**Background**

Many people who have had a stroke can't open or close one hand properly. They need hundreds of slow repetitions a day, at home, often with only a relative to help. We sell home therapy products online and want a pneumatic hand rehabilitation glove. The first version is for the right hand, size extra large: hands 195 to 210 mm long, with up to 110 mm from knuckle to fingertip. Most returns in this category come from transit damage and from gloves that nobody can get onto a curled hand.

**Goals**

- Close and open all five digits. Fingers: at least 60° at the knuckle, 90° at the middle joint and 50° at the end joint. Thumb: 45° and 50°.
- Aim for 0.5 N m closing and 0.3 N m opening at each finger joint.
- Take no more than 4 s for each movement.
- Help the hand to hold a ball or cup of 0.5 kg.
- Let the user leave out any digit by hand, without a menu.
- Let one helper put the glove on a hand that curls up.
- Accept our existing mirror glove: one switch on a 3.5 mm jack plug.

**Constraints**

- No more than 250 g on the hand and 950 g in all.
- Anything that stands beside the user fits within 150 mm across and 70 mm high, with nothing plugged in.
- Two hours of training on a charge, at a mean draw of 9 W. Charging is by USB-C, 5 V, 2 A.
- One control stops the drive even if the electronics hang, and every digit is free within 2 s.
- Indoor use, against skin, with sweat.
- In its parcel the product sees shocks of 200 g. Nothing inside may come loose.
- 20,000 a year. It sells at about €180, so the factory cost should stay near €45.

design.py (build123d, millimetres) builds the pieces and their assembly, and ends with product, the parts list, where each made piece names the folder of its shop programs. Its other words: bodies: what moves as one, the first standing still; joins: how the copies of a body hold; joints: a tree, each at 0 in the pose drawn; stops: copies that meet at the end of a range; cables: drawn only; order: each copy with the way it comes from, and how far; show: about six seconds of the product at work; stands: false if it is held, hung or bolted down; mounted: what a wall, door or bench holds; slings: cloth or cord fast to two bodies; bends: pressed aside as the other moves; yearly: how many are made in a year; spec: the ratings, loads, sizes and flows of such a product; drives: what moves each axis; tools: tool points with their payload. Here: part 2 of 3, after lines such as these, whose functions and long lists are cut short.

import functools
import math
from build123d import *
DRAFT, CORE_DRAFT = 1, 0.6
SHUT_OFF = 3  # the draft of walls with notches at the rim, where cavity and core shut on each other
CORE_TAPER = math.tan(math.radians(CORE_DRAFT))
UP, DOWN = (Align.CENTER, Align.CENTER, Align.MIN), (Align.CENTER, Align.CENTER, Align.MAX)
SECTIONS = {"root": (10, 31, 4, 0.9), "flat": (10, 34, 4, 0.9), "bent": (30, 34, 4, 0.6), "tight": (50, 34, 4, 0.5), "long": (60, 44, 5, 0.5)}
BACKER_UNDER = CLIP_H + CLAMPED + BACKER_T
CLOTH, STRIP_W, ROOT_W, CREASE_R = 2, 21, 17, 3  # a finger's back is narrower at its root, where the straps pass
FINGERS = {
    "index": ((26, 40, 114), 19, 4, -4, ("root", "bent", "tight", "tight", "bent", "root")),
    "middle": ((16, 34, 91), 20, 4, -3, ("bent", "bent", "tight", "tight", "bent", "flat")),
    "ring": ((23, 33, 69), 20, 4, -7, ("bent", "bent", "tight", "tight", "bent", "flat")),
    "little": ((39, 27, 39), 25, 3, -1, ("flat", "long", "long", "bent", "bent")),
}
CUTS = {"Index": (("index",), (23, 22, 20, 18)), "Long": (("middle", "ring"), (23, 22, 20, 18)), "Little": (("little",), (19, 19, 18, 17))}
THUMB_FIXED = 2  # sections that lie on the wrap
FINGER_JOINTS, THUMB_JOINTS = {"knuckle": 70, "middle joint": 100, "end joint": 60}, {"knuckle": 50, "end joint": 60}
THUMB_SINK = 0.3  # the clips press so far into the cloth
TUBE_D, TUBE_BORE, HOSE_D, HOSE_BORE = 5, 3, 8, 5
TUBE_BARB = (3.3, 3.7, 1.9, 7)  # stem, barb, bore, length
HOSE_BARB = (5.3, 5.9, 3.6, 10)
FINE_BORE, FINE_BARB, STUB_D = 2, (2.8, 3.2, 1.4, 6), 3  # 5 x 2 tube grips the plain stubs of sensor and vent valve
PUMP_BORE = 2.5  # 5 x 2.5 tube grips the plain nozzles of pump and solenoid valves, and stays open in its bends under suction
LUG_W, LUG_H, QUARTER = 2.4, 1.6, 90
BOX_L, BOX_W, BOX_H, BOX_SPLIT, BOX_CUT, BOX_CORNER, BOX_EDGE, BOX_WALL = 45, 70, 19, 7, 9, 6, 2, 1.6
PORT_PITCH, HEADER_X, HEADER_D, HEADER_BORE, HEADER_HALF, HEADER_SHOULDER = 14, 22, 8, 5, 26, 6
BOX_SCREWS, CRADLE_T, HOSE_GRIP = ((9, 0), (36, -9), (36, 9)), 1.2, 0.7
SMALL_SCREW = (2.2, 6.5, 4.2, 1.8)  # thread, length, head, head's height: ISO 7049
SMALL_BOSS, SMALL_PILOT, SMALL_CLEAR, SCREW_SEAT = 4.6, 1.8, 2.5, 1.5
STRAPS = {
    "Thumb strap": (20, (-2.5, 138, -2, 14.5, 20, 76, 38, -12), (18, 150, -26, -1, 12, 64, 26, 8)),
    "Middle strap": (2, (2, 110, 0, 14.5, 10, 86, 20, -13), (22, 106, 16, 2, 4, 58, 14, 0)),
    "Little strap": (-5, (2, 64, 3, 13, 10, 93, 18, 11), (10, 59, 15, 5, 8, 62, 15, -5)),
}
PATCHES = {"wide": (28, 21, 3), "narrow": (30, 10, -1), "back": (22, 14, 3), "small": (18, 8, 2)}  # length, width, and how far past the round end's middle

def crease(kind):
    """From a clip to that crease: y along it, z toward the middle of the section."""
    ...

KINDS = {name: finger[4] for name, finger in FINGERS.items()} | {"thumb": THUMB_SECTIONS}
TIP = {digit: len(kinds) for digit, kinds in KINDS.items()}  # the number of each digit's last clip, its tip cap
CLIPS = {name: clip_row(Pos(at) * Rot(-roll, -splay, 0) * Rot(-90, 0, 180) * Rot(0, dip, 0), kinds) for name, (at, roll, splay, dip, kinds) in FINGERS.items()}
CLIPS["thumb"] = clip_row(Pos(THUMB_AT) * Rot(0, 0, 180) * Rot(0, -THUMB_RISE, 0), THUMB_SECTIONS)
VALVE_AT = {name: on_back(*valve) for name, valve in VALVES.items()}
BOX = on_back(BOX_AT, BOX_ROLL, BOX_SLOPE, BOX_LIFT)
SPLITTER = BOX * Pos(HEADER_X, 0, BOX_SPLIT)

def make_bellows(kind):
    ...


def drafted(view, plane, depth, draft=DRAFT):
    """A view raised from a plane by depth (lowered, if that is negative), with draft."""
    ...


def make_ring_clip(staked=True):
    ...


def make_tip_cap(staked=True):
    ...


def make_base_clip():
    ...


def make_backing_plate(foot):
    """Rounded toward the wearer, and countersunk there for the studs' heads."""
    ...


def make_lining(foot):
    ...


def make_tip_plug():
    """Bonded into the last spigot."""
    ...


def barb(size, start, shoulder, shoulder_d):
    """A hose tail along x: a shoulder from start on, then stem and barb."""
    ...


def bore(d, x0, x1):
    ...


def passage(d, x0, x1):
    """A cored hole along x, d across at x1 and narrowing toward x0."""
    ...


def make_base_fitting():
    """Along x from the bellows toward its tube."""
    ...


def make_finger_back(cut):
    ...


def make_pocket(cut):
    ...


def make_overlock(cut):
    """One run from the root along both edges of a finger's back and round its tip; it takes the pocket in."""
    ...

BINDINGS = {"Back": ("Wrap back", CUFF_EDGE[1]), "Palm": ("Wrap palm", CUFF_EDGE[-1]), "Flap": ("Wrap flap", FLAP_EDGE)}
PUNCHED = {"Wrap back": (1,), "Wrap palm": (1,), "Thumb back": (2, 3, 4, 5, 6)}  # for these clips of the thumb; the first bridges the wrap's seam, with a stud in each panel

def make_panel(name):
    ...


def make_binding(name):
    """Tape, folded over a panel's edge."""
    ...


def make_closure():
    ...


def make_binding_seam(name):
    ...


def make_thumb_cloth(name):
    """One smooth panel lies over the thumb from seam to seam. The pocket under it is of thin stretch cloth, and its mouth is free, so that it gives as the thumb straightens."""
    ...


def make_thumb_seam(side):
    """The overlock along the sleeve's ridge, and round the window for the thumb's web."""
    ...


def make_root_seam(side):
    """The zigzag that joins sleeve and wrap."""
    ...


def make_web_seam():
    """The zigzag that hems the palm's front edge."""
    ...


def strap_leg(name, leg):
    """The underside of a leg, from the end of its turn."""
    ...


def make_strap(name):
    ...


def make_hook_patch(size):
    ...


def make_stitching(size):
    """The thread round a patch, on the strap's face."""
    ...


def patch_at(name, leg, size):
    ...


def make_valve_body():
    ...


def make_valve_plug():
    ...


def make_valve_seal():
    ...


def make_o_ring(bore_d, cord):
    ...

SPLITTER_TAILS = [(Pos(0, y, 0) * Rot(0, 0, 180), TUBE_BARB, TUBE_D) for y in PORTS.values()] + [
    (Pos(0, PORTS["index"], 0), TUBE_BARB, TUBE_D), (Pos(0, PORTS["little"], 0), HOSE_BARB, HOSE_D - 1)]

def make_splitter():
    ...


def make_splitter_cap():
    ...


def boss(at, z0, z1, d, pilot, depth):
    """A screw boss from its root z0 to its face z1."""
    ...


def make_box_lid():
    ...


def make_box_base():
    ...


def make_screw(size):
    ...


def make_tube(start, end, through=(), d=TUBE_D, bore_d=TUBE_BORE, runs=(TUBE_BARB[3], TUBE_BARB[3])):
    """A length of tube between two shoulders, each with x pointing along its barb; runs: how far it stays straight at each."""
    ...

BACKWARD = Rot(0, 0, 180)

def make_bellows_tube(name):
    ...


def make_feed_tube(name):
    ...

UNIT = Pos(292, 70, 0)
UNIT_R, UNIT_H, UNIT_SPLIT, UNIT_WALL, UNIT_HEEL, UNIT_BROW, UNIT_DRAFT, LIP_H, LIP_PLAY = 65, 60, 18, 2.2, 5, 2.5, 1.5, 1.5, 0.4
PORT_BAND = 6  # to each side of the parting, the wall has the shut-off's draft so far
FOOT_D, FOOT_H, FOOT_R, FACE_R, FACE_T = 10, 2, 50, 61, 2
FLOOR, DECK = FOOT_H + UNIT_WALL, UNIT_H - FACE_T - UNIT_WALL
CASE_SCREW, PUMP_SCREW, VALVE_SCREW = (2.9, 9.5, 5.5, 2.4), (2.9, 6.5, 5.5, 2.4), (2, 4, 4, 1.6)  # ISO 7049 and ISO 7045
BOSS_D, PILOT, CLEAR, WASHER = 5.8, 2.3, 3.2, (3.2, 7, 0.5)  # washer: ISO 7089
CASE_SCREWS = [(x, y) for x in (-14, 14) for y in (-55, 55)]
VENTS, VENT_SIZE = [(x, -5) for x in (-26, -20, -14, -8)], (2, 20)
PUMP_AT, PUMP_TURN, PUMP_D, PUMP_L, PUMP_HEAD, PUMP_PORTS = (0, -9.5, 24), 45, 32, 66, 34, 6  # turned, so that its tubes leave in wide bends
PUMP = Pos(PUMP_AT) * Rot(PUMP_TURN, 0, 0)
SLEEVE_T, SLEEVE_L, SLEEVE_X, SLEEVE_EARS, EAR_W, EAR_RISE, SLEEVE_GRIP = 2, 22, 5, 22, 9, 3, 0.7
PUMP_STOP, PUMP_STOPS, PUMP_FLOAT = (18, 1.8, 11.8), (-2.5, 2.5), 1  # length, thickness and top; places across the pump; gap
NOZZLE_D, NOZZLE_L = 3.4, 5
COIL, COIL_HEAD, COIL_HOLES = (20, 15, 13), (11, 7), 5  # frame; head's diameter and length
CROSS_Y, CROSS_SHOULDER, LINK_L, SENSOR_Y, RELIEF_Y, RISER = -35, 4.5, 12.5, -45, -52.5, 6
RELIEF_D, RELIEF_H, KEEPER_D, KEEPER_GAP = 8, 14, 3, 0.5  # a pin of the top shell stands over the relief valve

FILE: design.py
VENT_VALVE, VENT_PORT, VENT_ORIFICE = (20, 10, 9), 5, 1.2  # it hangs under the control board; its stub stands so far from its middle
SOLENOIDS = {"outlet": Pos(-CROSS_SHOULDER - LINK_L - COIL_HEAD[1] - COIL[0] / 2, CROSS_Y, UNIT_SPLIT), "inlet": Pos(CROSS_SHOULDER + LINK_L + COIL[0] / 2, CROSS_Y, UNIT_SPLIT)}
PACK, PACK_AT = (67, 37, 18.5), (0, 32, 15)  # two 18650 cells side by side
PLATE_L, PLATE_W, PLATE_H, PLATE_T, PLATE_SCREWS = 86, 14, 6, 1.2, 38  # a steel channel holds them down: 200 N, from a fall on the face, give it 130 MPa
PAD, PAD_SQUEEZED, EAR_SPIGOT = (50, 12, 3), 2, (4.6, 1.7)  # foam under the plate; diameter and height
# Ribs stand edge-on round the pack, and bear about 200 N toward the pump
RIB_T, PACK_RIB, PACK_PLAY, PACK_CRADLES, PACK_ENDS = 1.4, (5.8, 4, 1.8), 0.2, (-26, -21, 21, 26), (-7, 7)  # depth toward the pump and elsewhere, thickness
RIB_ROOT = UNIT_WALL / 2  # the radius between each rib and the floor
SOCKET_D, SOCKET_BORE, SOCKET_DEPTH, SOCKET_FLANGE, FLANGE_T, COLLAR_AT, CROSS_D, CROSS_BORE = 11, 7.2, 12, 14, 1.5, 2.9, 7, 3.6
SQUARE, SQUARE_T, CHEEK_L, CHEEK_PLAY = 14, 2.5, 3.5, 0.1  # the socket's square collar lies between two cheeks of each shell, which take the bayonet's torque
GRIP_D, GRIP_L, NOSE_L, NOSE_BORE, NOSE_SEAL = 11, 14, 11, 2.2, (4, 2, 7.4)  # O-ring's bore and cord, and how far in it sits
GRIP_RING = (9, 0.4)  # a groove round the grip: its place and radius
MOUTH_D, MOUTH_L = 8.2, 4.5  # the socket is wider past its bayonet slots, so that they don't cut the O-ring
BAYONET_R, BAYONET_W, BAYONET_L, BAYONET_PLAY = 5, 2.4, 2.2, 0.25  # two lugs lock the plug with a quarter turn
DETENT_R, DETENT_AT = 0.5, 1.8  # they click over two ridges, 0.2 in their way, just before the stops
# A rocker switch for the usual 19.2 x 12.9 cut-out, on a flat at the parting, cuts the battery off without the controller
SWITCH_TURN, SWITCH_BODY, SWITCH_BEZEL, ROCKER, SWITCH_TAB, SWITCH_PITCH, SWITCH_PAD = 160, (19, 12.7, 11), (21, 15, 2), (16.6, 10, 1, 3), (0.8, 4.8, 6.1), 7, (24, 18, 4)
SWITCH_HOLE, PAD_PROUD = (19.2, 12.9), 0.2
SWITCH = Rot(0, 0, SWITCH_TURN) * Pos(UNIT_R + PAD_PROUD, 0, UNIT_SPLIT) * Plane.YZ.location
BOARD_T, MAIN_SIZE, MAIN_Z, MAIN_SCREWS = 1.6, (76, 70), 46.4, [(-31, 10), (31, 10), (-11, -46), (11, -46)]
MAIN_Y, MAIN_TONGUE, POST_PILOT = -5, (31, 21), 16
CHARGER_SIZE, CHARGER_AT, CHARGER_CUT, CHARGER_SCREWS = (25, 42), (47.5, 0, 14.6), 6, ((-2, -17), (-2, 17))
USB_Y, USB_MOUTH, JACK_Y, JACK_MOUTH = -6, (13.4, 8), 7, 9  # room for a USB-C plug and for a 3.5 mm jack
JACK_X, JACK_PEGS, JACK_PEG_D = 6.2, (-2.2, 4.8), 1.5  # the jack's middle on the charging board, and its two pegs
PIPE_TURN, PIPE_D, PIPE_L, PIPE_HEAD, PIPE_PLAY = -15.5, 3, 4.5, (4, 0.6), 0.1  # a light pipe beside the USB socket shows the charger's two lamps; the wall lies between its head and its collar
PIPE = Rot(0, 0, PIPE_TURN) * Pos(UNIT_R, 0, UNIT_SPLIT)
DISPLAY, DISPLAY_Y, KEYS, KEY_D = (50, 32, 5), 12, [(x, -20) for x in (-20, 0, 20)], 9
SENSOR, HEADER_SIZE, UPRIGHT_SIZE, XH_SIZE = (7, 7, 3.5), (7.6, 4.8), (6, 4.5), (11.5, 6.1)  # JST PH, side and top entry; JST XH, side entry
JST = {"PH": (2, 3, 2.2, 1.9), "XH": (2.5, 4.1, 2.8, 2.4)}  # pitch, the plug's thickness, the height of its middle, and what the socket's walls add to its width
MAIN, CHARGER = Pos(0, 0, MAIN_Z), Pos(CHARGER_AT)
ON_CHARGER = ("feed", "pack")
# Lead sockets: the nets from pin 1 on, and the place on the board, with x out of the mouth
POWER_PINS, UPRIGHT = ("USB", "MIRROR", "GND", "VBAT"), Pos(0, 0, BOARD_T + UPRIGHT_SIZE[0]) * BACKWARD * Rot(0, -90, 0)
HEADERS = {
    "pump": (("VON", "PUMP"), MAIN * Pos(37, -16, BOARD_T)),
    "outlet": (("VON", "OUTLET"), MAIN * Pos(-22, -39, BOARD_T) * Rot(0, 0, -90)),
    "inlet": (("VON", "INLET"), MAIN * Pos(22, -39, BOARD_T) * Rot(0, 0, -90)),
    "switch": (("VBAT", "VON"), MAIN * Pos(-37, -16, BOARD_T) * BACKWARD),
    "supply": (POWER_PINS, MAIN * Pos(37, -2, BOARD_T)),
    "feed": (POWER_PINS, CHARGER * Pos(-11, -8, 0) * UPRIGHT),
    "pack": (("PACK", "GND", "NTC"), CHARGER * Pos(-11, 7, 0) * UPRIGHT),
}


def series_of(name):
    """The rocker's lead has the only XH plug, so that it can't be swapped with a lead of the pump or the valves."""
    return "XH" if name == "switch" else "PH"


def pin_at(name, k):
    """A socket's place, moved across to its pin k + 1."""
    nets, place = HEADERS[name]
    return place * Pos(0, (k - (len(nets) - 1) / 2) * JST[series_of(name)][0], 0)


def shell_block(way, inset=0):
    """The top (way 1) or bottom (way -1) shell's outside, or its room."""
    depth = (UNIT_H - UNIT_SPLIT - FACE_T * bool(inset) if way > 0 else UNIT_SPLIT - FOOT_H) - inset
    band = (0,) if inset else (0, PORT_BAND)
    rim = [(UNIT_R - inset - z * math.tan(math.radians(SHUT_OFF)), UNIT_SPLIT + way * z) for z in band]
    corner = (rim[-1][0] - (depth - band[-1]) * math.tan(math.radians(UNIT_DRAFT)), UNIT_SPLIT + way * depth)
    with BuildPart() as block:
        with BuildSketch(Plane.XZ) as profile:
            Polygon(*[(0, UNIT_SPLIT), *rim, corner, (0, corner[1])][::way], align=None)
            fillet(profile.vertices().sort_by_distance((*corner, 0))[0], max((UNIT_BROW if way > 0 else UNIT_HEEL) - inset, 1))
        revolve(axis=Axis.Z)
    return block.part


def shell_outside(way):
    """A shell's outside with its half of the switch's flat. Across the cut-out the flat has the shut-off's draft; the bezel bears on the lands to each side."""
    wide, high, deep = SWITCH_PAD
    flat = Rot(0, 0, SWITCH_TURN) * Pos(UNIT_R + PAD_PROUD - deep / 2, 0) * Rectangle(deep, wide)
    relief = SWITCH * Rot(-way * SHUT_OFF, 0, 0) * Box(SWITCH_HOLE[0], 2 * high, deep, align=UP)
    return shell_block(way) + (drafted(flat, Plane.XY.offset(UNIT_SPLIT), way * high / 2, CORE_DRAFT) - relief)


def cheeks(way):
    """The two ribs beside the air socket's collar, from the parting to the deck or the floor."""
    depth = (DECK - UNIT_SPLIT if way > 0 else UNIT_SPLIT - FLOOR) + 0.5
    return [drafted(Pos(side * (SQUARE / 2 + CHEEK_PLAY + RIB_T / 2), UNIT_WALL + CHEEK_L / 2 - UNIT_R + 0.3) * Rectangle(RIB_T, CHEEK_L), Plane.XY.offset(UNIT_SPLIT), way * depth, -DRAFT / 2)
            for side in (-1, 1)]


def shell_ports():
    """Notches at the parting for the air socket, the charging plug and its lamp, the mirror glove's jack and the switch."""
    with BuildPart() as ports:
        with BuildSketch(Plane.XZ.offset(UNIT_R - 2 * UNIT_WALL)):
            with Locations((0, UNIT_SPLIT)):
                Circle(SOCKET_D / 2 + 0.05)
        extrude(amount=3 * UNIT_WALL)
        with BuildSketch(Plane.YZ.offset(UNIT_R - 2.2 * UNIT_WALL)):
            with Locations((USB_Y, UNIT_SPLIT)):
                SlotOverall(*USB_MOUTH)
            with Locations((JACK_Y, UNIT_SPLIT)):
                Circle(JACK_MOUTH / 2)
        extrude(amount=3 * UNIT_WALL)
        with BuildSketch(Plane(SWITCH)):
            wide, high = SWITCH_HOLE[0] / 2, SWITCH_HOLE[1] / 2
            half = [(wide - high * CORE_TAPER, -high), (wide, 0), (wide - high * CORE_TAPER, high)]
            Polygon(*half, *[(-x, -y) for x, y in half], align=None)
        extrude(amount=2 * UNIT_WALL, both=True)
        add(PIPE * bore(PIPE_D + PIPE_PLAY, -PIPE_L, 1))
    return ports.part


def rib(at, length, z1, turn=0, thickness=RIB_T):
    """A rib, rounded into the patch of floor that it stands on."""
    blade, margin = drafted(Rectangle(length, thickness), Plane.XY, z1 - FLOOR, CORE_DRAFT), 2 * RIB_ROOT + 0.2
    with BuildPart() as rooted:
        Box(length + margin, thickness + margin, 0.5, align=DOWN)
        add(blade)
        fillet(rooted.faces().filter_by(Plane.XY).sort_by(Axis.Z)[1].inner_wires()[0].edges(), RIB_ROOT)
    return Pos(*at, FLOOR) * Rot(0, 0, turn) * rooted.part


def pack_ribs():
    (x, y, z), (front, other, thickness) = PACK_AT, PACK_RIB
    length, width, top = PACK[0] + 2 * PACK_PLAY, PACK[1] + 2 * PACK_PLAY, z + PACK[2] / 2 + 2
    bay = drafted(Rectangle(length, width), Plane(PACK_AT), PACK[2], -CORE_DRAFT)
    cradles = [rib((x + at, y + (other - front) / 2), width + front + other, top, 90, thickness) - bay for at in PACK_CRADLES]
    return cradles + [rib((x + side * (length + other) / 2, y + at), other, top, 0, thickness) for at in PACK_ENDS for side in (-1, 1)]


def pump_stops():
    (x, y, _), (length, thickness, top) = PUMP_AT, PUMP_STOP
    return [rib((x + side * ((PUMP_L + length) / 2 + PUMP_FLOAT), y + at), length, top, 0, thickness) for at in PUMP_STOPS for side in (-1, 1)]


def screw_wells():
    """Place, top and size of each screw that goes in from under the unit."""
    valves = [(place * Pos(x, 0, 0)).position for place in SOLENOIDS.values() for x in (-COIL_HOLES, COIL_HOLES)]
    return [(at, UNIT_SPLIT, CASE_SCREW) for at in CASE_SCREWS] + [((p.X, p.Y), UNIT_SPLIT - COIL[2] / 2, VALVE_SCREW) for p in valves]


def well(at, top, screw, wall=0):
    r = screw[2] / 2 + 0.3 + wall
    return Pos(*at, top - SCREW_SEAT * (not wall)) * Cone(r + 0.2, r, top - FOOT_H - 1 if wall else top, align=DOWN)


def make_bottom_shell():
    outside, room, ports = shell_outside(-1), shell_block(-1, UNIT_WALL), shell_ports()
    root, (px, py, pz), (bx, by, bz) = FLOOR - 0.5, PUMP_AT, PACK_AT
    foot, plate = pz - PUMP_D / 2 - SLEEVE_T, bz + PACK[2] + PAD_SQUEEZED
    ears, seat = [(px + SLEEVE_X, py + side * SLEEVE_EARS) for side in (-1, 1)], foot + EAR_RISE
    posts = [well(*w, 1.4) for w in screw_wells()]
    posts += [boss(at, root, seat + EAR_SPIGOT[1], EAR_SPIGOT[0], PILOT, seat + EAR_SPIGOT[1] - root) for at in ears]  # the washer seats on this, not on the rubber
    posts += [boss(at, root, seat, EAR_SPIGOT[0] + 2, PILOT + 1, seat - root) for at in ears]
    posts += [boss((bx + side * PLATE_SCREWS, by), root, plate, BOSS_D, PILOT, plate - FLOOR - 8) for side in (-1, 1)]
    posts += [boss((CHARGER_AT[0] + x, y), root, CHARGER_AT[2], SMALL_BOSS, SMALL_PILOT, CHARGER_AT[2] - FLOOR - 1) for x, y in CHARGER_SCREWS]
    posts += [boss(at, root, MAIN_Z, SMALL_BOSS, SMALL_PILOT, POST_PILOT) for at in MAIN_SCREWS]
    posts += [rib((px + SLEEVE_X + x, py), PUMP_D, foot, 90) for x in (-7, 7)]
    posts += pump_stops() + pack_ribs() + cheeks(-1)
    holes = [cut for at, top, screw in screw_wells() for cut in (well(at, top, screw), Pos(*at, top) * Cylinder(screw[0] / 2 + 0.15, 4 * SCREW_SEAT))]
    holes.append(PIPE * Box(2 * PIPE_L, PIPE_D + 2 * PIPE_PLAY, LIP_H, align=UP))  # the lip is open over the light pipe
    with BuildPart() as shell:
        add(outside)
        add(room, mode=Mode.SUBTRACT)
        with BuildSketch(Plane.XY.offset(UNIT_SPLIT)):  # lip
            Circle(UNIT_R - (UNIT_WALL + LIP_PLAY) / 2)
            Circle(UNIT_R - UNIT_WALL, mode=Mode.SUBTRACT)
        extrude(amount=LIP_H)
        add(posts)
        add([ports, *holes], mode=Mode.SUBTRACT)
        with BuildSketch():  # the pump breathes through these
            with Locations(*VENTS):
                SlotOverall(*VENT_SIZE[::-1], rotation=90)
        extrude(amount=FLOOR, mode=Mode.SUBTRACT)
    return shell.part


def make_top_shell():
    outside, room, ports, ribs = shell_outside(1), shell_block(1, UNIT_WALL), shell_ports(), cheeks(1)
    posts = [boss(at, DECK + 0.5, UNIT_SPLIT, BOSS_D, PILOT, 24) for at in CASE_SCREWS]
    with BuildPart() as shell:
        add(outside)
        add([room, ports], mode=Mode.SUBTRACT)
        add(ribs)
        with Locations((0, 0, UNIT_SPLIT)):  # rebate for the lip
            Cylinder(UNIT_R - (UNIT_WALL - LIP_PLAY) / 2, LIP_H + 0.2, align=UP, mode=Mode.SUBTRACT)
        with Locations((0, 0, UNIT_H)):  # seat of the face
            Cylinder(FACE_R + 0.2, FACE_T, align=DOWN, mode=Mode.SUBTRACT)
        with BuildSketch(Plane.XY.offset(DECK)):
            with Locations((0, DISPLAY_Y)):
                RectangleRounded(DISPLAY[0] - 3, DISPLAY[1] - 3, 1)
            with Locations(*KEYS):
                Circle(KEY_D / 2 + 1)
        extrude(amount=UNIT_WALL, mode=Mode.SUBTRACT)
        add(posts)
        with Locations((0, RELIEF_Y - KEEPER_D / 3, DECK)):
            Cone(KEEPER_D / 2 - 0.3, KEEPER_D / 2, DECK - UNIT_SPLIT - RISER - RELIEF_H - KEEPER_GAP, align=DOWN)
    return shell.part


def make_face_panel():
    with BuildPart() as panel:
        Cylinder(FACE_R, FACE_T, align=UP)
    return panel.part


def make_pack_plate():
    with BuildPart() as plate:
        with BuildSketch(Plane.YZ):
            with Locations((0, PLATE_H)):
                RectangleRounded(PLATE_W, 2 * PLATE_H, 2 * PLATE_T)
                RectangleRounded(PLATE_W - 2 * PLATE_T, 2 * (PLATE_H - PLATE_T), PLATE_T, mode=Mode.SUBTRACT)
                Rectangle(PLATE_W, PLATE_H, align=(Align.CENTER, Align.MIN), mode=Mode.SUBTRACT)
        extrude(amount=PLATE_L / 2, both=True)
        with GridLocations(2 * PLATE_SCREWS, 0, 2, 1):
            Hole(CLEAR / 2)
    return plate.part


def make_pack_pad():
    with BuildPart() as pad:
        with BuildSketch():
            RectangleRounded(*PAD[:2], 2)
        extrude(amount=-PAD[2])
    return pad.part


def make_pump_sleeve():
    """A rubber ring on a foot with two ears; x along the pump."""
    r = PUMP_D / 2 + SLEEVE_T
    with BuildPart() as sleeve:
        with BuildSketch(Plane.YZ):
            Circle(r)
            with Locations((0, -r)):
                Rectangle(0.8 * PUMP_D, 2 * SLEEVE_T, align=(Align.CENTER, Align.MIN))
            with Locations((0, EAR_RISE - r)):
                Rectangle(2 * SLEEVE_EARS + EAR_W, SLEEVE_T, align=(Align.CENTER, Align.MIN))
            Circle((PUMP_D - SLEEVE_GRIP) / 2, mode=Mode.SUBTRACT)
        extrude(amount=SLEEVE_L / 2, both=True)
        with Locations((0, -SLEEVE_EARS, EAR_RISE - r), (0, SLEEVE_EARS, EAR_RISE - r)):
            Cylinder(EAR_SPIGOT[0] / 2 + 0.1, 3 * SLEEVE_T, mode=Mode.SUBTRACT)
    return sleeve.part


UPWARD = Rot(0, -90, 0)
PUMP_NOZZLES = {"outlet": Pos(-PUMP_L / 2, -PUMP_PORTS, 0) * BACKWARD, "inlet": Pos(-PUMP_L / 2, PUMP_PORTS, 0) * BACKWARD}
COMMON_PORT = Pos(COIL[0] / 2 + COIL_HEAD[1] / 2, 0, COIL_HEAD[0] / 2) * UPWARD


def make_pump():
    with BuildPart() as pump:
        add(bore(PUMP_D, -PUMP_L / 2, PUMP_L / 2))
        chamfer(pump.edges().filter_by(GeomType.CIRCLE), 0.8)
        with Locations(Plane.YZ.offset(PUMP_HEAD - PUMP_L / 2)):  # where the head meets the motor
            Torus(PUMP_D / 2, 0.5, mode=Mode.SUBTRACT)
        add([place * bore(NOZZLE_D, 0, NOZZLE_L + 1) for place in PUMP_NOZZLES.values()])
        add([place * bore(2, -4, NOZZLE_L + 1) for place in PUMP_NOZZLES.values()], mode=Mode.SUBTRACT)
    return pump.part


def make_solenoid():
    """Three ports: common on top of the head, normally shut at the front, normally open at the rear."""
    front = COIL[0] / 2 + COIL_HEAD[1]
    with BuildPart() as valve:
        Box(*COIL)
        add([bore(COIL_HEAD[0], 0, front), bore(NOZZLE_D, -COIL[0] / 2 - NOZZLE_L, front + NOZZLE_L), COMMON_PORT * bore(NOZZLE_D, -1, NOZZLE_L)])
        add([bore(2, front - 1, front + NOZZLE_L), bore(2, -COIL[0], front - 3), COMMON_PORT * bore(2, -COIL_HEAD[0] / 2, NOZZLE_L)], mode=Mode.SUBTRACT)
        with Locations((-COIL_HOLES, 0, -COIL[2] / 2), (COIL_HOLES, 0, -COIL[2] / 2)):
            Cylinder(VALVE_SCREW[0] / 2, 4, align=UP, mode=Mode.SUBTRACT)
    return valve.part


def make_vent_valve():
    """Two ports, open without current: from the stub under it to the room at its end."""
    length, _, height = VENT_VALVE
    with BuildPart() as valve:
        with Locations((-VENT_PORT, 0, 0)):
            Box(*VENT_VALVE, align=DOWN)
        Cylinder(STUB_D / 2, height + NOZZLE_L, align=DOWN)
        with Locations((0, 0, -height / 2)):
            Cylinder(VENT_ORIFICE / 2, height + NOZZLE_L, align=DOWN, mode=Mode.SUBTRACT)
            add(bore(2, -1, length), mode=Mode.SUBTRACT)
    return valve.part


def make_pack():
    with BuildPart() as pack:
        with BuildSketch(Plane.YZ):
            with Locations((0, PACK[2] / 2)):
                RectangleRounded(PACK[1], PACK[2], PACK[2] / 2 - 0.25)
        extrude(amount=PACK[0] / 2, both=True)
    return pack.part


SOCKET = Pos(0, -UNIT_R, UNIT_SPLIT) * Rot(0, 0, 90)  # x runs inward from the shell's face
CROSS_X = UNIT_R + CROSS_Y
CROSS_BARB = (*TUBE_BARB[:3], 6)
CROSS_TAILS = [Pos(CROSS_X, 0, 0) * Rot(0, 0, turn) for turn in (-90, 90)]
RISERS = [(Pos(UNIT_R + y, 0, 0) * UPWARD, size) for y, size in ((CROSS_Y, FINE_BARB), (SENSOR_Y, FINE_BARB), (RELIEF_Y, CROSS_BARB))]


def socket_bore():
    with BuildPart() as room:
        with BuildSketch():
            Polygon((-FLANGE_T, 0), (CROSS_X + 2, 0), (CROSS_X + 2, CROSS_BORE / 2 - 0.2), (SOCKET_DEPTH - FLANGE_T, CROSS_BORE / 2), (SOCKET_DEPTH - FLANGE_T, SOCKET_BORE / 2 - 0.02),
                    (MOUTH_L + 1 - FLANGE_T, SOCKET_BORE / 2 + 0.04), (MOUTH_L - FLANGE_T, MOUTH_D / 2), (0.4 - FLANGE_T, MOUTH_D / 2 + 0.05), (-FLANGE_T, MOUTH_D / 2 + 0.4), align=None)
        revolve(axis=Axis.X)
    return room.part


def bayonet_keyways():
    return Pos(-FLANGE_T, 0, 0) * Box(FLANGE_T + 1, 2 * (BAYONET_R + BAYONET_PLAY), BAYONET_W + 2 * BAYONET_PLAY, align=(Align.MIN, Align.CENTER, Align.CENTER))


def bayonet_windows():
    """The quarters behind the flange in which the lugs turn: the upper one, then the lower."""
    edge = BAYONET_W / 2 + BAYONET_PLAY
    window = drafted(Pos(-0.05, -edge) * Rectangle(BAYONET_L + 2 * BAYONET_PLAY, SOCKET_D, align=Align.MIN), Plane.XY.offset(-edge), SOCKET_D, -DRAFT)
    window -= Pos(-0.05, DETENT_AT, 0) * Cylinder(DETENT_R, 2 * BAYONET_R)
    return [window, Rot(180, 0, 0) * window]


def make_air_socket():
    """Takes the hose plug, and joins it by barbs to both solenoid valves, the vent valve, the sensor and the relief valve."""
    tails, room = [place * barb(CROSS_BARB, 0, CROSS_SHOULDER, TUBE_D) for place in CROSS_TAILS], socket_bore()
    tails += [place * barb(size, 0, RISER, TUBE_D - 0.2) for place, size in RISERS]
    slots = [bayonet_keyways(), *bayonet_windows()]
    bores = [place * passage(size[2], 0.5, RISER + size[3]) for place, size in RISERS] + [place * passage(CROSS_BARB[2], 0.5, RISER + NOZZLE_L) for place in CROSS_TAILS]
    collar = [drafted(Pos(COLLAR_AT + SQUARE_T / 2, 0) * Rectangle(SQUARE_T, SQUARE), Plane.XY, way * SQUARE / 2, CORE_DRAFT) for way in (-1, 1)]
    with BuildPart() as socket:
        add([bore(SOCKET_FLANGE, -FLANGE_T, -0.05), bore(SOCKET_D, -FLANGE_T, SOCKET_DEPTH), bore(CROSS_D, 0, CROSS_X + 3.5), *tails, *collar])
        with Locations(Plane.YZ.offset(SOCKET_DEPTH)):  # the blend into the stem
            Cone(SOCKET_D / 2, CROSS_D / 2, 1, align=UP)
        add([room, *slots, *bores], mode=Mode.SUBTRACT)
    return socket.part


def make_hose_plug():
    """Along x from the socket's face toward the hose."""
    tail, (groove, cord, at) = barb(HOSE_BARB, GRIP_L - 1, GRIP_L, HOSE_D), NOSE_SEAL
    nose, shank = SOCKET_BORE / 2 - 0.1, MOUTH_D / 2 - 0.1
    with BuildPart() as plug:
        with BuildSketch():
            Polygon((-NOSE_L, 0), (GRIP_L, 0), (GRIP_L, HOSE_D / 2 + 0.6), (GRIP_L - 1, GRIP_D / 2), (3.5, GRIP_D / 2), (3, HOSE_D / 2 + 0.5), (0, HOSE_D / 2 + 0.5), (0, shank),
                    (0.3 - MOUTH_L, shank), (-0.7 - MOUTH_L, nose), (0.6 - NOSE_L, nose), (-NOSE_L, nose - 0.6), align=None)
            with Locations((-at, groove / 2)):
                Rectangle(1.35 * cord, cord, align=(Align.CENTER, Align.MIN), mode=Mode.SUBTRACT)
            with Locations((GRIP_RING[0], GRIP_D / 2 + GRIP_RING[1] / 3)):
                Circle(GRIP_RING[1], mode=Mode.SUBTRACT)
        revolve(axis=Axis.X)
        add(tail)
        with BuildSketch(Plane.YZ.offset(-FLANGE_T - BAYONET_PLAY)):  # lugs
            Circle(BAYONET_R)
            Rectangle(BAYONET_W, GRIP_D, mode=Mode.INTERSECT)
        extrude(amount=-BAYONET_L)
        add([passage(HOSE_BARB[2], 0, GRIP_L + HOSE_BARB[3]), BACKWARD * passage(NOSE_BORE, 0, NOSE_L)], mode=Mode.SUBTRACT)
    return plug.part


def make_relief_valve():
    with BuildPart() as valve:
        Cylinder(RELIEF_D / 2, RELIEF_H, align=UP)
        chamfer(valve.edges().filter_by(GeomType.CIRCLE), 0.6)
        Cylinder(TUBE_BORE / 2, CROSS_BARB[3] + 1, align=UP, mode=Mode.SUBTRACT)
    return valve.part


def make_straight_tube(length, bore_d=PUMP_BORE):
    with BuildPart() as tube:
        add(bore(TUBE_D, 0, length))
        add(bore(bore_d, 0, length), mode=Mode.SUBTRACT)
    return tube.part


PUMP_TUBES = {"outlet": [(-49, -16, 23), (-54, -24, 32), (-42, -38, 42), (-25, -37, 39)],
              "inlet": [(-52, -8, 33), (-55, -18, 39), (-48, -28, 41), (-8, -25, 38), (12, -25, 39), (21, -24, 40), (36, -31, 39)]}
HOSE_WAY = [(176, 33, 20), (206, 17, 7), (236, -26, 5), (268, -56, 6), (289, -44, 14)]
HOSE_PLUG = UNIT * SOCKET * Pos(-FLANGE_T, 0, 0) * BACKWARD


def make_pump_tube(name):
    return make_tube(PUMP * PUMP_NOZZLES[name], SOLENOIDS[name] * COMMON_PORT, PUMP_TUBES[name], bore_d=PUMP_BORE, runs=(NOZZLE_L + 1, NOZZLE_L))


def make_hose():
    return make_tube(SPLITTER * SPLITTER_TAILS[-1][0] * Pos(HEADER_SHOULDER, 0, 0), HOSE_PLUG * Pos(GRIP_L, 0, 0), HOSE_WAY, HOSE_D, HOSE_BORE, (BOX_L - HEADER_X - HEADER_SHOULDER, HOSE_BARB[3]))


def main_outline():
    with BuildSketch() as outline:
        with Locations((0, MAIN_Y)):
            RectangleRounded(*MAIN_SIZE, 6)
        with Locations((0, MAIN_Y - MAIN_SIZE[1] / 2)):  # for the two front posts
            Rectangle(*MAIN_TONGUE)
        fillet([v for v in outline.vertices() if abs(v.X) == MAIN_TONGUE[0] / 2], 1.5)
    return outline.sketch


def charger_outline():
    with BuildSketch() as outline:
        Rectangle(*CHARGER_SIZE)
        chamfer(outline.vertices().group_by(Axis.X)[-1], CHARGER_CUT)
    return outline.sketch


def make_board(outline, screws):
    with BuildPart() as board:
        extrude(outline, BOARD_T)
        with Locations(*screws):
            Cylinder(SMALL_CLEAR / 2, BOARD_T, align=UP, mode=Mode.SUBTRACT)
    return board.part


def make_control_board():
    return make_board(main_outline(), MAIN_SCREWS)


def make_charging_board():
    plain = make_board(charger_outline(), CHARGER_SCREWS)
    with BuildPart() as board:
        add(plain)
        with Locations(*((JACK_X + x, JACK_Y) for x in JACK_PEGS)):
            Cylinder(JACK_PEG_D / 2, BOARD_T, align=UP, mode=Mode.SUBTRACT)
    return board.part


def make_display():
    with BuildPart() as display:
        Box(*DISPLAY, align=UP)
        with Locations((0, 0, DISPLAY[2])):
            Box(DISPLAY[0] - 5, DISPLAY[1] - 5, DECK - MAIN_Z - BOARD_T - DISPLAY[2] + 1.5, align=UP)
    return display.part


def make_touch_spring():
    """As fitted, between the board and the face; 12 long when free."""
    with BuildPart() as spring:
        Cylinder(KEY_D / 2, UNIT_H - FACE_T - MAIN_Z - BOARD_T, align=UP)
        Cylinder(KEY_D / 2 - 0.4, UNIT_H, mode=Mode.SUBTRACT)
    return spring.part


def make_sensor():
    with BuildPart() as sensor:
        Box(*SENSOR, align=DOWN)
        Cylinder(STUB_D / 2, SENSOR[2] + NOZZLE_L, align=DOWN)
        with Locations((0, 0, -SENSOR[2])):
            Cylinder(0.5, NOZZLE_L, align=DOWN, mode=Mode.SUBTRACT)
    return sensor.part


def plug_shape(ways, play=0, series="PH"):
    """A JST plug with its keying rib, x out of the socket's mouth; without contacts and grip"""
    pitch, thickness, middle, _ = JST[series]
    with BuildPart() as plug:
        with BuildSketch(Plane.YZ.offset(-5)):
            with Locations((0, middle)):
                Rectangle(ways * pitch + 0.6 + play, thickness + play)
                Rectangle(1 + play, (thickness + 1 + play) / 2, align=(Align.CENTER, Align.MIN))
        extrude(amount=7)
    return plug.part


def make_header(ways, size=HEADER_SIZE, series="PH"):
    room, (pitch, _, _, walls) = plug_shape(ways, -0.04, series), JST[series]
    with BuildPart() as header:
        Box(size[0], ways * pitch + walls, size[1], align=(Align.MAX, Align.CENTER, Align.MIN))
        add(room, mode=Mode.SUBTRACT)
    return header.part


def make_switch():
    long, wide, low, high = ROCKER
    with BuildPart() as switch:
        Box(*SWITCH_BODY, align=DOWN)
        Box(*SWITCH_BEZEL, align=UP)
        with BuildSketch(Plane.XZ), Locations((0, SWITCH_BEZEL[2])):
            Polygon((-long / 2, 0), (long / 2, 0), (long / 2, high), (-long / 2, low), align=None)
        extrude(amount=wide / 2, both=True)
        with Locations((0, 0, -SWITCH_BODY[2])), GridLocations(SWITCH_PITCH, 0, 2, 1):
            Box(*SWITCH_TAB, align=DOWN)
    return switch.part


def make_light_pipe():
    with BuildPart() as pipe:
        add(bore(PIPE_D, -PIPE_L, 0))
        chamfer(pipe.edges().sort_by(Axis.X)[0], 0.3)
        add([bore(PIPE_HEAD[0], x, x + PIPE_HEAD[1]) for x in (0, -UNIT_WALL - 2 * PIPE_PLAY - PIPE_HEAD[1])])
    return pipe.part


def make_washer():
    hole, d, thickness = WASHER
    with BuildPart() as washer:
        Cylinder(d / 2, thickness, align=UP)
        Cylinder(hole / 2, thickness, align=UP, mode=Mode.SUBTRACT)
    return washer.part


def make_foot():
    with BuildPart() as foot:
        Cone(FOOT_D / 2 - 0.4 * FOOT_H, FOOT_D / 2, FOOT_H, align=DOWN)
    return foot.part


# ---------------------------------------------------------------- where each copy sits
SPANS = [(digit, k) for digit in KINDS for k in range(TIP[digit])]
FLIP = Rot(180, 0, 0)
EAR_TOP = EAR_RISE + EAR_SPIGOT[1] - SLEEVE_T - PUMP_D / 2
PH_HEADERS = {name: header for name, header in HEADERS.items() if series_of(name) == "PH"}
STRAP_PATCH = {"Thumb strap": "wide", "Middle strap": "narrow", "Little strap": "narrow"}


def at_clips(keys, offset=Pos()):
    return {(digit, k): CLIPS[digit][k] * offset for digit, k in keys}


def of_kind(spans, kind):
    return at_clips(key for key in spans if KINDS[key[0]][key[1]] == kind)


def in_unit(places):
    return {key: UNIT * place for key, place in (places.items() if isinstance(places, dict) else enumerate(places))}


TIPS, BASES, RINGS = list(TIP.items()), [(digit, 0) for digit in KINDS], [key for key in SPANS if key[1]]

PLACES = {
    **{f"Bellows {kind}": of_kind(SPANS, kind) for kind in SECTIONS},
    "Ring clip": at_clips(RINGS),
    "Tip cap": at_clips(TIPS),
    "Tip plug": at_clips(TIPS),
    "Base clip": at_clips(BASES),
    "Base fitting": at_clips(BASES, BACKWARD),
    **{name: at_clips(keys, Pos(0, 0, -BACKER_UNDER)) for name, keys in (("Backing plate", RINGS), ("Lining", RINGS), ("Tip plate", TIPS), ("Tip lining", TIPS))},
    **{f"{cut} {part}": {digit: CLIPS[digit][k] for digit in digits} for cut, (digits, _) in CUTS.items() for part, k in (("back", 0), ("pocket", -2), ("overlock", 0))},
    **{f"Hook patch {size}": {name: patch_at(name, 0, size) for name in STRAPS if STRAP_PATCH[name] == size} for size in ("wide", "narrow")},
    "Stitching wide": {("Thumb strap", 0): patch_at("Thumb strap", 0, "wide") * Pos(0, 0, CLOTH)},
    "Stitching narrow": {(name, 0): patch_at(name, 0, "narrow") * Pos(0, 0, CLOTH) for name in list(STRAPS)[1:]},
    "Stitching back": {("Thumb strap", 1): patch_at("Thumb strap", 1, "back") * Pos(0, 0, CLOTH)},
    "Stitching small": {(name, 1): patch_at(name, 1, "small") * Pos(0, 0, CLOTH) for name in list(STRAPS)[1:]},
    "Valve body": VALVE_AT,
    "Valve plug": VALVE_AT,
    "Valve seal": VALVE_AT,
    "Box screw": {at: BOX * Pos(*at, BOX_SPLIT - SCREW_SEAT) * FLIP for at in BOX_SCREWS},
    "Solenoid valve": in_unit(SOLENOIDS),
    "Link tube": in_unit([SOCKET * place * Pos(CROSS_SHOULDER, 0, 0) for place in CROSS_TAILS[::-1]]),
    "Case screw": in_unit([Pos(*at, UNIT_SPLIT - SCREW_SEAT) * FLIP for at in CASE_SCREWS]),
    "Valve screw": in_unit([Pos(*at, top - SCREW_SEAT) * FLIP for at, top, screw in screw_wells() if screw == VALVE_SCREW]),
    "Washer": in_unit([Pos(PUMP_AT) * Pos(SLEEVE_X, side * SLEEVE_EARS, EAR_TOP) for side in (-1, 1)]),
    "Pump screw": in_unit([Pos(PUMP_AT) * Pos(SLEEVE_X, side * SLEEVE_EARS, EAR_TOP + WASHER[2]) for side in (-1, 1)]),
    "Plate screw": in_unit([Pos(PACK_AT) * Pos(side * PLATE_SCREWS, 0, PACK[2] + PAD_SQUEEZED + PLATE_T) for side in (-1, 1)]),
    "Board screw": in_unit([MAIN * Pos(*at, BOARD_T) for at in MAIN_SCREWS] + [CHARGER * Pos(*at, BOARD_T) for at in CHARGER_SCREWS]),
    "Touch spring": in_unit([MAIN * Pos(*at, BOARD_T) for at in KEYS]),
    **{f"Lead plug {ways} way": in_unit({name: place for name, (nets, place) in PH_HEADERS.items() if len(nets) == ways}) for ways in (2, 3, 4)},
    **{f"Lead socket {ways} way": in_unit({name: place for name, (nets, place) in PH_HEADERS.items() if len(nets) == ways and name not in ON_CHARGER}) for ways in (2, 4)},
    **{f"Upright socket {len(HEADERS[name][0])} way": in_unit({name: HEADERS[name][1]}) for name in ON_CHARGER},
    **{f"Switch lead {part}": in_unit({"switch": HEADERS["switch"][1]}) for part in ("socket", "plug")},
    "Foot": in_unit([Rot(0, 0, 90 * k) * Pos(FOOT_R, 0, FOOT_H) for k in range(4)]),
}


def copies(name, piece):
    return [place * piece for place in PLACES[name].values()]


if __name__ == "__main__":
    assembly = Compound(children=[
        make_panel("Wrap back"),  # Wrap back-1
        make_panel("Wrap palm"),  # Wrap palm-1
        make_panel("Knuckle panel"),  # Knuckle panel-1
        make_panel("Edge panel"),  # Edge panel-1
        make_panel("Wrap flap"),  # Wrap flap-1
        make_closure(),  # Hook tape-1
        make_binding("Back"),  # Back binding-1
        make_binding("Palm"),  # Palm binding-1
        make_binding("Flap"),  # Flap binding-1
        make_binding_seam("Back"),  # Back binding seam-1
        make_binding_seam("Palm"),  # Palm binding seam-1
        make_binding_seam("Flap"),  # Flap binding seam-1
        make_web_seam(),  # Web seam-1
        make_thumb_cloth("Thumb back"),  # Thumb back-1
        make_thumb_cloth("Thumb pocket"),  # Thumb pocket-1
        make_thumb_seam(1),  # Thumb back overlock-1
        make_thumb_seam(-1),  # Thumb palm overlock-1
        make_root_seam(1),  # Wrap back seam-1
        make_root_seam(-1),  # Wrap palm seam-1
        make_strap("Thumb strap"),  # Thumb strap-1
        make_strap("Middle strap"),  # Middle strap-1
        make_strap("Little strap"),  # Little strap-1
        *copies("Hook patch wide", make_hook_patch("wide")),  # Hook patch wide
        *copies("Hook patch narrow", make_hook_patch("narrow")),  # Hook patch narrow
        *copies("Stitching wide", make_stitching("wide")),  # Stitching wide
        *copies("Stitching narrow", make_stitching("narrow")),  # Stitching narrow
        *copies("Stitching back", make_stitching("back")),  # Stitching back
        *copies("Stitching small", make_stitching("small")),  # Stitching small
        *copies("Index back", make_finger_back("Index")),  # Index back
        *copies("Long back", make_finger_back("Long")),  # Long back
        *copies("Little back", make_finger_back("Little")),  # Little back
        *copies("Index pocket", make_pocket("Index")),  # Index pocket
        *copies("Long pocket", make_pocket("Long")),  # Long pocket
        *copies("Little pocket", make_pocket("Little")),  # Little pocket
        *copies("Index overlock", make_overlock("Index")),  # Index overlock
        *copies("Long overlock", make_overlock("Long")),  # Long overlock
        *copies("Little overlock", make_overlock("Little")),  # Little overlock
        *copies("Bellows root", make_bellows("root")),  # Bellows root
        *copies("Bellows flat", make_bellows("flat")),  # Bellows flat
        *copies("Bellows bent", make_bellows("bent")),  # Bellows bent
        *copies("Bellows tight", make_bellows("tight")),  # Bellows tight
        *copies("Bellows long", make_bellows("long")),  # Bellows long
        *copies("Ring clip", make_ring_clip()),  # Ring clip
        *copies("Tip cap", make_tip_cap()),  # Tip cap
        *copies("Tip plug", make_tip_plug()),  # Tip plug
        *copies("Base clip", make_base_clip()),  # Base clip
        *copies("Base fitting", make_base_fitting()),  # Base fitting
        *copies("Backing plate", make_backing_plate("ring")),  # Backing plate
        *copies("Lining", make_lining("ring")),  # Lining
        *copies("Tip plate", make_backing_plate("tip")),  # Tip plate
        *copies("Tip lining", make_lining("tip")),  # Tip lining
        *copies("Valve body", make_valve_body()),  # Valve body
        *copies("Valve plug", make_valve_plug()),  # Valve plug
        *copies("Valve seal", make_valve_seal()),  # Valve seal
        make_bellows_tube("index"),  # Index tube-1
        make_bellows_tube("middle"),  # Middle tube-1
        make_bellows_tube("ring"),  # Ring tube-1
        make_bellows_tube("little"),  # Little tube-1
        make_bellows_tube("thumb"),  # Thumb tube-1
        make_feed_tube("index"),  # Index feed-1
        make_feed_tube("middle"),  # Middle feed-1
        make_feed_tube("ring"),  # Ring feed-1
        make_feed_tube("little"),  # Little feed-1
        make_feed_tube("thumb"),  # Thumb feed-1
        SPLITTER * make_splitter(),  # Splitter-1
        SPLITTER * Pos(0, -HEADER_HALF, 0) * Rot(90, 0, 0) * make_splitter_cap(),  # Splitter cap-1
        BOX * Pos(0, 0, BOX_SPLIT) * make_box_base(),  # Box base-1
        BOX * Pos(0, 0, BOX_SPLIT) * make_box_lid(),  # Box lid-1
        *copies("Box screw", make_screw(SMALL_SCREW)),  # Box screw
        make_hose(),  # Hose-1
        HOSE_PLUG * make_hose_plug(),  # Hose plug-1
        HOSE_PLUG * Pos(-NOSE_SEAL[2], 0, 0) * UPWARD * make_o_ring(*NOSE_SEAL[:2]),  # Plug seal-1
        UNIT * make_bottom_shell(),  # Bottom shell-1
        UNIT * make_top_shell(),  # Top shell-1
        UNIT * Pos(0, 0, UNIT_H - FACE_T) * make_face_panel(),  # Face panel-1
        UNIT * SOCKET * make_air_socket(),  # Air socket-1
        UNIT * PUMP * make_pump(),  # Pump-1
        UNIT * Pos(PUMP_AT) * Pos(SLEEVE_X, 0, 0) * make_pump_sleeve(),  # Pump sleeve-1
        *copies("Solenoid valve", make_solenoid()),  # Solenoid valve
        UNIT * Pos(0, RELIEF_Y, UNIT_SPLIT + RISER) * make_relief_valve(),  # Relief valve-1
        UNIT * make_pump_tube("outlet"),  # Pressure tube-1
        UNIT * make_pump_tube("inlet"),  # Suction tube-1
        *copies("Link tube", make_straight_tube(LINK_L)),  # Link tube
        UNIT * Pos(0, SENSOR_Y, UNIT_SPLIT + RISER) * UPWARD * make_straight_tube(MAIN_Z - SENSOR[2] - UNIT_SPLIT - RISER, FINE_BORE),  # Sensor tube-1
        UNIT * Pos(0, CROSS_Y, UNIT_SPLIT + RISER) * UPWARD * make_straight_tube(MAIN_Z - VENT_VALVE[2] - UNIT_SPLIT - RISER, FINE_BORE),  # Vent tube-1
        UNIT * Pos(PACK_AT) * make_pack(),  # Battery pack-1
        UNIT * Pos(PACK_AT) * Pos(0, 0, PACK[2] + PAD_SQUEEZED) * make_pack_plate(),  # Pack plate-1
        UNIT * Pos(PACK_AT) * Pos(0, 0, PACK[2] + PAD_SQUEEZED) * make_pack_pad(),  # Pack pad-1
        UNIT * SWITCH * make_switch(),  # Power switch-1
        UNIT * MAIN * make_control_board(),  # Control board-1
        UNIT * CHARGER * make_charging_board(),  # Charging board-1
        UNIT * MAIN * Pos(0, DISPLAY_Y, BOARD_T) * make_display(),  # Display-1
        UNIT * MAIN * Pos(0, SENSOR_Y, 0) * make_sensor(),  # Pressure sensor-1
        UNIT * MAIN * Pos(0, CROSS_Y, 0) * make_vent_valve(),  # Vent valve-1
        UNIT * PIPE * make_light_pipe(),  # Light pipe-1
        *copies("Touch spring", make_touch_spring()),  # Touch spring
        *copies("Lead socket 2 way", make_header(2)),  # Lead socket 2 way
        *copies("Lead socket 4 way", make_header(4)),  # Lead socket 4 way
        *copies("Upright socket 3 way", make_header(3, UPRIGHT_SIZE)),  # Upright socket 3 way
        *copies("Upright socket 4 way", make_header(4, UPRIGHT_SIZE)),  # Upright socket 4 way
        *copies("Lead plug 2 way", plug_shape(2)),  # Lead plug 2 way
        *copies("Lead plug 3 way", plug_shape(3)),  # Lead plug 3 way
        *copies("Lead plug 4 way", plug_shape(4)),  # Lead plug 4 way
        *copies("Switch lead socket", make_header(2, XH_SIZE, "XH")),  # Switch lead socket
        *copies("Switch lead plug", plug_shape(2, series="XH")),  # Switch lead plug
        *copies("Case screw", make_screw(CASE_SCREW)),  # Case screw
        *copies("Valve screw", make_screw(VALVE_SCREW)),  # Valve screw
        *copies("Pump screw", make_screw(PUMP_SCREW)),  # Pump screw
        *copies("Plate screw", make_screw(CASE_SCREW)),  # Plate screw
        *copies("Board screw", make_screw(SMALL_SCREW)),  # Board screw
        *copies("Washer", make_washer()),  # Washer
        *copies("Foot", make_foot()),  # Foot
    ])


# ---------------------------------------------------------------- the product
def copy(key, *pieces):
    """The name of the copy at key, of whichever of these pieces has one there."""
    return next((f"{piece}-{list(PLACES[piece]).index(key) + 1}" for piece in pieces if key in PLACES[piece]), None)


def every(piece):
    return [f"{piece}-{k + 1}" for k in range(len(PLACES[piece]))]


def named(*starts):
    return [piece for piece in PLACES if piece.startswith(starts)]


def point(place, x=0, y=0, z=0):
    return [round(v, 3) for v in (place * Pos(x, y, z)).position]


def way(place, x=0, y=0, z=0):
    return [round(v, 5) for v in (place * Pos(x, y, z)).position - place.position]


WRAP = ["Wrap back-1", "Wrap palm-1"]


def clip(digit, k):
    return copy((digit, k), "Base clip", "Ring clip", "Tip cap")


def bellows(digit, k):
    return copy((digit, k), *(f"Bellows {kind}" for kind in SECTIONS), "Tip plug")


def cloth(digit, part):
    """A digit's back or pocket."""
    return f"Thumb {part}-1" if digit == "thumb" else copy(digit, *(f"{cut} {part}" for cut in CUTS))


def overlocks(digit):
    return ["Thumb back overlock-1", "Thumb palm overlock-1"] if digit == "thumb" else [cloth(digit, "overlock")]


def seam(panel):
    return panel.replace("-1", " seam-1")


def backers(digit, k):
    """The plate under clip k, and its lining."""
    return [copy((digit, k), *pair) for pair in (("Backing plate", "Tip plate"), ("Lining", "Tip lining")) if k]


def body(digit, k):
    return f"{digit} {k}" if k > THUMB_FIXED * (digit == "thumb") else "hand"


# A digit has one bellows and bends all along its length, at one pressure. A hinge and a drive are listed for each section, though they cannot be moved singly
# Two such hinges make one joint of the wearer. Suction of 60 kPa pulls with 10 to 11 N, of which the folds take 3 N to straighten; they buckle at twice that suction, and bear 100 kPa with 3.4 MPa.
# The weakest section gives 0.19 N m to open and 0.44 N m to close at the wearer's joint, 27 mm from the bellows' axis. Vented, a finger of the glove opens to 0.4 N at its tip.
# The tip cap's 0.26 N m load its studs with 33 N and 6 MPa, and its plate with 25 MPa.
PRESSURE, RELIEF, STROKE_S = 100, 105, 3.3  # kPa, and seconds: along its curve the pump takes so long from full suction to full pressure, and 2.4 s back
PUMP_FLOW, PUMP_LIMITS = 9, (120, 75)  # L/min in free air; kPa of pressure and of suction at which it moves none
TORQUES = {10: (0.11, 0.26), 30: (0.12, 0.27), 50: (0.13, 0.28), 60: (0.12, 0.27)}  # by a section's bend: N m left at its hinge when it is drawn straight, and when it is pressed into the fist
bodies, joins, joints, drives, slings, straight = {"hand": []}, [], [], [], [], {digit: {} for digit in KINDS}
for digit, kinds in KINDS.items():
    first, wearer = (THUMB_FIXED, THUMB_JOINTS) if digit == "thumb" else (0, FINGER_JOINTS)
    back, pocket, last = cloth(digit, "back"), cloth(digit, "pocket"), body(digit, TIP[digit] - 1)
    for k in range(TIP[digit] + 1):
        bodies.setdefault(body(digit, k), []).extend((clip(digit, k), *backers(digit, k), bellows(digit, k)))
        if k:
            plate, lining = backers(digit, k)
            joins += [[clip(digit, k), plate, "stake"], [lining, plate, "glue"]]
        else:
            joins += [[clip(digit, k), panel, "sew"] for panel in (WRAP if digit == "thumb" else [back])]
        joins += [[bellows(digit, k), bellows(digit, k - 1) if k else copy((digit, 0), "Base fitting"), "glue"], [bellows(digit, k), clip(digit, k), "snap"]]
        if first <= k < TIP[digit]:
            joint, pair = list(wearer)[(k - first) // 2], (k - first) // 2 * 2 + first
            bend, shared = SECTIONS[kinds[k]][0], [SECTIONS[kind][0] for kind in kinds[pair:pair + 2]]
            spare = max(wearer[joint] - sum(shared), 0) / len(shared)
            name, hinge = f"{digit} {joint} {k - pair + 1}", CLIPS[digit][k] * crease(kinds[k]) * Pos(0, 0, THUMB_SINK * (digit == "thumb"))
            joints.append({"name": name, "type": "hinge", "on": body(digit, k), "moves": body(digit, k + 1), "at": point(hinge), "axis": way(hinge, y=1),
                           "range": [-bend, spare], "flexes": bellows(digit, k)})
            drives.append({"joint": name, "by": [bellows(digit, k), clip(digit, k + 1)], "rated": TORQUES[bend][0], "peak": TORQUES[bend][1], "speed": round((bend + spare) / STROKE_S)})
            straight[digit][name] = -bend
    bodies[last].append(pocket)
    bodies[body(digit, TIP[digit] - 2)] += [back, *overlocks(digit)]
    slings += [[name, "hand", last] for name in (back, *overlocks(digit))]
    joins += [[name, back, "sew"] for name in (pocket, *overlocks(digit))]
    barrel, plug, seal = (copy(digit, f"Valve {part}") for part in ("body", "plug", "seal"))
    tube, feed = f"{digit.title()} tube-1", f"{digit.title()} feed-1"
    bodies[f"{digit} selector"] = [plug, seal]
    joins += [[tube, copy((digit, 0), "Base fitting"), "press"], [tube, barrel, "press"], [feed, barrel, "press"], [feed, "Splitter-1", "press"], [seal, plug, "press"], [plug, barrel, "snap"]]
    joints.append({"name": f"{digit} valve", "type": "hinge", "on": "hand", "moves": f"{digit} selector", "at": point(VALVE_AT[digit]), "axis": way(VALVE_AT[digit], z=1),
                   "range": [0, QUARTER], "holds_by": [seal, barrel]})

# The wrap opens between its palm and its edge panel. The flap is sewn to the edge panel, laps over the opening and hooks onto the palm; the straps hook onto the flap
joins += [[f"{a}-1", f"{b}-1", "sew"] for a, b in (
    ("Wrap back", "Wrap palm"), ("Wrap back", "Knuckle panel"), ("Wrap back", "Edge panel"), ("Knuckle panel", "Edge panel"), ("Wrap flap", "Edge panel"), ("Hook tape", "Wrap flap"),
    *((f"{name} binding", panel) for name, (panel, _) in BINDINGS.items()), *((strap, "Wrap back") for strap in STRAPS),
    ("Thumb back", "Wrap back"), ("Thumb back", "Wrap palm"), ("Web seam", "Wrap palm"))]
ZIGZAGGED = [*WRAP, *(f"{name} binding-1" for name in BINDINGS)]
joins += [[seam(panel), panel, "sew"] for panel in ZIGZAGGED]
joins += [[cloth(digit, "back"), "Knuckle panel-1" if digit == "middle" else "Wrap back-1", "sew"] for digit in FINGERS]
joins += [[copy(strap, f"Hook patch {size}"), f"{strap}-1", "sew"] for strap, size in STRAP_PATCH.items()]
joins += [[copy(key, f"Stitching {size}"), f"{key[0]}-1", "sew"] for size in PATCHES for key in PLACES[f"Stitching {size}"]]
joins += [["Hose plug-1", "Air socket-1", "snap"], ["Power switch-1", "Bottom shell-1", "snap"]]
joins += [["Splitter cap-1", "Splitter-1", "weld"], ["Face panel-1", "Top shell-1", "glue"], ["Pack pad-1", "Pack plate-1", "glue"], *([foot, "Bottom shell-1", "glue"] for foot in every("Foot"))]
joins += [[a, b, "press"] for a, b in (
    ("Hose-1", "Splitter-1"), ("Hose-1", "Hose plug-1"), ("Plug seal-1", "Hose plug-1"), ("Plug seal-1", "Air socket-1"), ("Pump-1", "Pump sleeve-1"), ("Relief valve-1", "Air socket-1"),
    ("Pressure tube-1", "Pump-1"), ("Pressure tube-1", "Solenoid valve-1"), ("Suction tube-1", "Pump-1"), ("Suction tube-1", "Solenoid valve-2"),
    *((f"Link tube-{k}", end) for k in (1, 2) for end in ("Air socket-1", f"Solenoid valve-{k}")), ("Sensor tube-1", "Air socket-1"), ("Sensor tube-1", "Pressure sensor-1"),
    ("Vent tube-1", "Air socket-1"), ("Vent tube-1", "Vent valve-1"))]
SOCKETS = {name: copy(name, *named("Lead socket", "Upright socket", "Switch lead socket")) for name in HEADERS}
PLUGS = {name: copy(name, *named("Lead plug", "Switch lead plug")) for name in HEADERS}
joins += [[part, "Control board-1", "solder"] for part in ("Display-1", "Pressure sensor-1", "Vent valve-1", *every("Touch spring"))]
joins += [join for name in HEADERS for join in ([SOCKETS[name], "Charging board-1" if name in ON_CHARGER else "Control board-1", "solder"], [PLUGS[name], SOCKETS[name], "press"])]


def put(names, source=None, travel=30, **words):
    return {"put": [names] if isinstance(names, str) else list(names), **({"from": list(source), "travel": travel} if source else {}), **words}


def bellows_group(digit):
    """Each spigot is dipped in cyclohexanone cement and pushed home in a nest that has the digit's curve. Cured, the bellows is tried for leaks at 150 kPa."""
    return {"group": f"{digit} bellows", "steps": [put(copy((digit, 0), "Base fitting")), *(put(bellows(digit, k), way(place, x=1), 10) for k, place in enumerate(CLIPS[digit]))]}


def clip_steps(digit, clips):
    """The clips stand in a nest, and their studs are staked from the cloth's inside while that lies open."""
    return [put(name, way(CLIPS[digit][k], z=side), 5) for k in clips for name, side in zip((clip(digit, k), *backers(digit, k)), (1, -1, -1))]


def sleeve_steps(digit, clips, pocket_from):
    """A digit's back takes its clips; then the pocket is overlocked on along the edge."""
    return [put(cloth(digit, "back")), *clip_steps(digit, clips), put(cloth(digit, "pocket"), pocket_from, 6), *(put(thread, in_place="threaded") for thread in overlocks(digit))]


def finger_steps(digit):
    row = CLIPS[digit]
    return [bellows_group(digit), {"group": digit, "steps": [*sleeve_steps(digit, range(1, len(row)), way(row[-2], z=-1)), put(f"@{digit} bellows", way(row[0], y=1))]}]


def valve_group(digit):
    return [{"group": f"{digit} plug", "steps": [put(copy(digit, "Valve plug")), put(copy(digit, "Valve seal"), way(VALVE_AT[digit], z=-1), 16)]},
            {"group": f"{digit} valve", "steps": [put(copy(digit, "Valve body")), put(f"@{digit} plug", way(VALVE_AT[digit], z=1), 20)]}]


def strap_group(name):
    threads = [(copy((name, leg), *(f"Stitching {size}" for size in PATCHES))) for leg in (0, 1)]
    return {"group": name, "steps": [put(f"{name}-1"), put(copy(name, f"Hook patch {STRAP_PATCH[name]}"), way(strap_leg(name, 0), z=-1), 5), *(put(t, in_place="threaded") for t in threads if t)]}


BACK, FRONT, ABOVE, BELOW, LEFT, RIGHT = (0, 1, 0), (0, -1, 0), (0, 0, 1), (0, 0, -1), (-1, 0, 0), (1, 0, 0)
order = [
    *(step for digit in FINGERS for step in finger_steps(digit)), bellows_group("thumb"), *(step for digit in KINDS for step in valve_group(digit)), *map(strap_group, STRAPS),
    {"group": "flap", "steps": [put("Wrap flap-1"), put("Hook tape-1", BACK, 10), put("Flap binding-1", RIGHT, 10)]},
    {"group": "splitter", "steps": [put("Splitter-1"), put("Splitter cap-1", way(SPLITTER, y=-1), 8)]},
    {"group": "hose plug", "steps": [put("Hose plug-1"), put("Plug seal-1", BACK, 12)]},
    {"group": "pump", "steps": [put("Pump sleeve-1"), put("Pump-1", LEFT, 60)]},
    {"group": "air valves", "steps": [put("Air socket-1"), put("Link tube-1", LEFT, 10), put("Link tube-2", RIGHT, 10), put("Solenoid valve-1", LEFT, 10), put("Solenoid valve-2", RIGHT, 10),
                                      put(["Relief valve-1", "Sensor tube-1", "Vent tube-1"], ABOVE, 10)]},
    {"group": "charger", "steps": [put("Charging board-1"), put([SOCKETS[name] for name in ON_CHARGER], ABOVE, 10)]},
    {"group": "control", "steps": [put("Control board-1"), put(["Display-1", *every("Touch spring"), *(SOCKETS[name] for name in HEADERS if name not in ON_CHARGER)], ABOVE, 15),
                                   put(["Pressure sensor-1", "Vent valve-1"], BELOW, 10)]},
    {"group": "plate", "steps": [put("Pack plate-1"), put("Pack pad-1", BELOW, 5)]},
    {"group": "top", "steps": [put("Top shell-1"), put("Face panel-1", ABOVE, 10)]},
    {"group": "unit", "steps": [  # all is piped, wired and tried in the open bottom shell; the top is a plain lid
        put("Bottom shell-1"), put("@pump", ABOVE, 50), put(every("Washer"), ABOVE, 40), put(every("Pump screw"), ABOVE, 40), put("@air valves", ABOVE, 50), put(every("Valve screw"), BELOW, 20),
        put(["Pressure tube-1", "Suction tube-1"], in_place="threaded"), put("@charger", ABOVE, 40), put(every("Board screw")[4:], ABOVE, 40), put("Battery pack-1", ABOVE, 40),
        put("@plate", ABOVE, 20), put(every("Plate screw"), ABOVE, 20), put("@control", ABOVE, 20), put(every("Board screw")[:4], ABOVE, 20),
        *(put(PLUGS[name], way(HEADERS[name][1], x=1), 8) for name in HEADERS), put("Power switch-1", way(SWITCH, z=1), 20),
        put("Light pipe-1", ABOVE, 10), put("@top", ABOVE, 50), put(every("Case screw"), BELOW, 30), put(every("Foot"), BELOW, 10)]},
    {"group": "thumb", "steps": sleeve_steps("thumb", PUNCHED["Thumb back"], BELOW)},
    put("Wrap back-1"), put("Knuckle panel-1", BACK), put("Back binding-1", RIGHT, 10), put("Wrap palm-1", FRONT), put("Palm binding-1", RIGHT, 10), put("@thumb", LEFT), put("Edge panel-1", FRONT),
    put("@flap", FRONT), *(put(thread, in_place="threaded") for thread in (*map(seam, ZIGZAGGED), "Web seam-1")), *clip_steps("thumb", PUNCHED["Wrap back"]),
    *(put(f"@{name}", LEFT, 110) for name in STRAPS), put(clip("thumb", 0), way(CLIPS["thumb"][0], z=1), 5), put("@thumb bellows", FRONT),
    *(step for digit in FINGERS for step in (put(f"@{digit}", way(CLIPS[digit][0], x=1, y=-0.2), 90), put(clip(digit, 0), way(CLIPS[digit][0], y=-1), 20))),
    *(step for digit in KINDS for step in (put(f"{digit.title()} tube-1", in_place="threaded"), put(f"@{digit} valve", way(VALVE_AT[digit], x=1), 9))),
    put("Box base-1", way(BOX, z=1)), put("@splitter", way(BOX, z=1)), put([f"{digit.title()} feed-1" for digit in KINDS], in_place="threaded"),
    put("@unit", RIGHT), put("@hose plug", FRONT, 20, turn={"at": point(HOSE_PLUG), "axis": list(BACK), "angle": -QUARTER}), put("Hose-1", in_place="threaded"), put("Box lid-1", way(BOX, z=1)), put(every("Box screw"), way(BOX, z=-1), 8),
]


def made(folder, material, finish, **words):
    return {"folder": folder, "material": material, "finish": finish, **words}


def bought(name, material, finish, **words):
    return {"bought": name, "material": material, "finish": finish, **words}
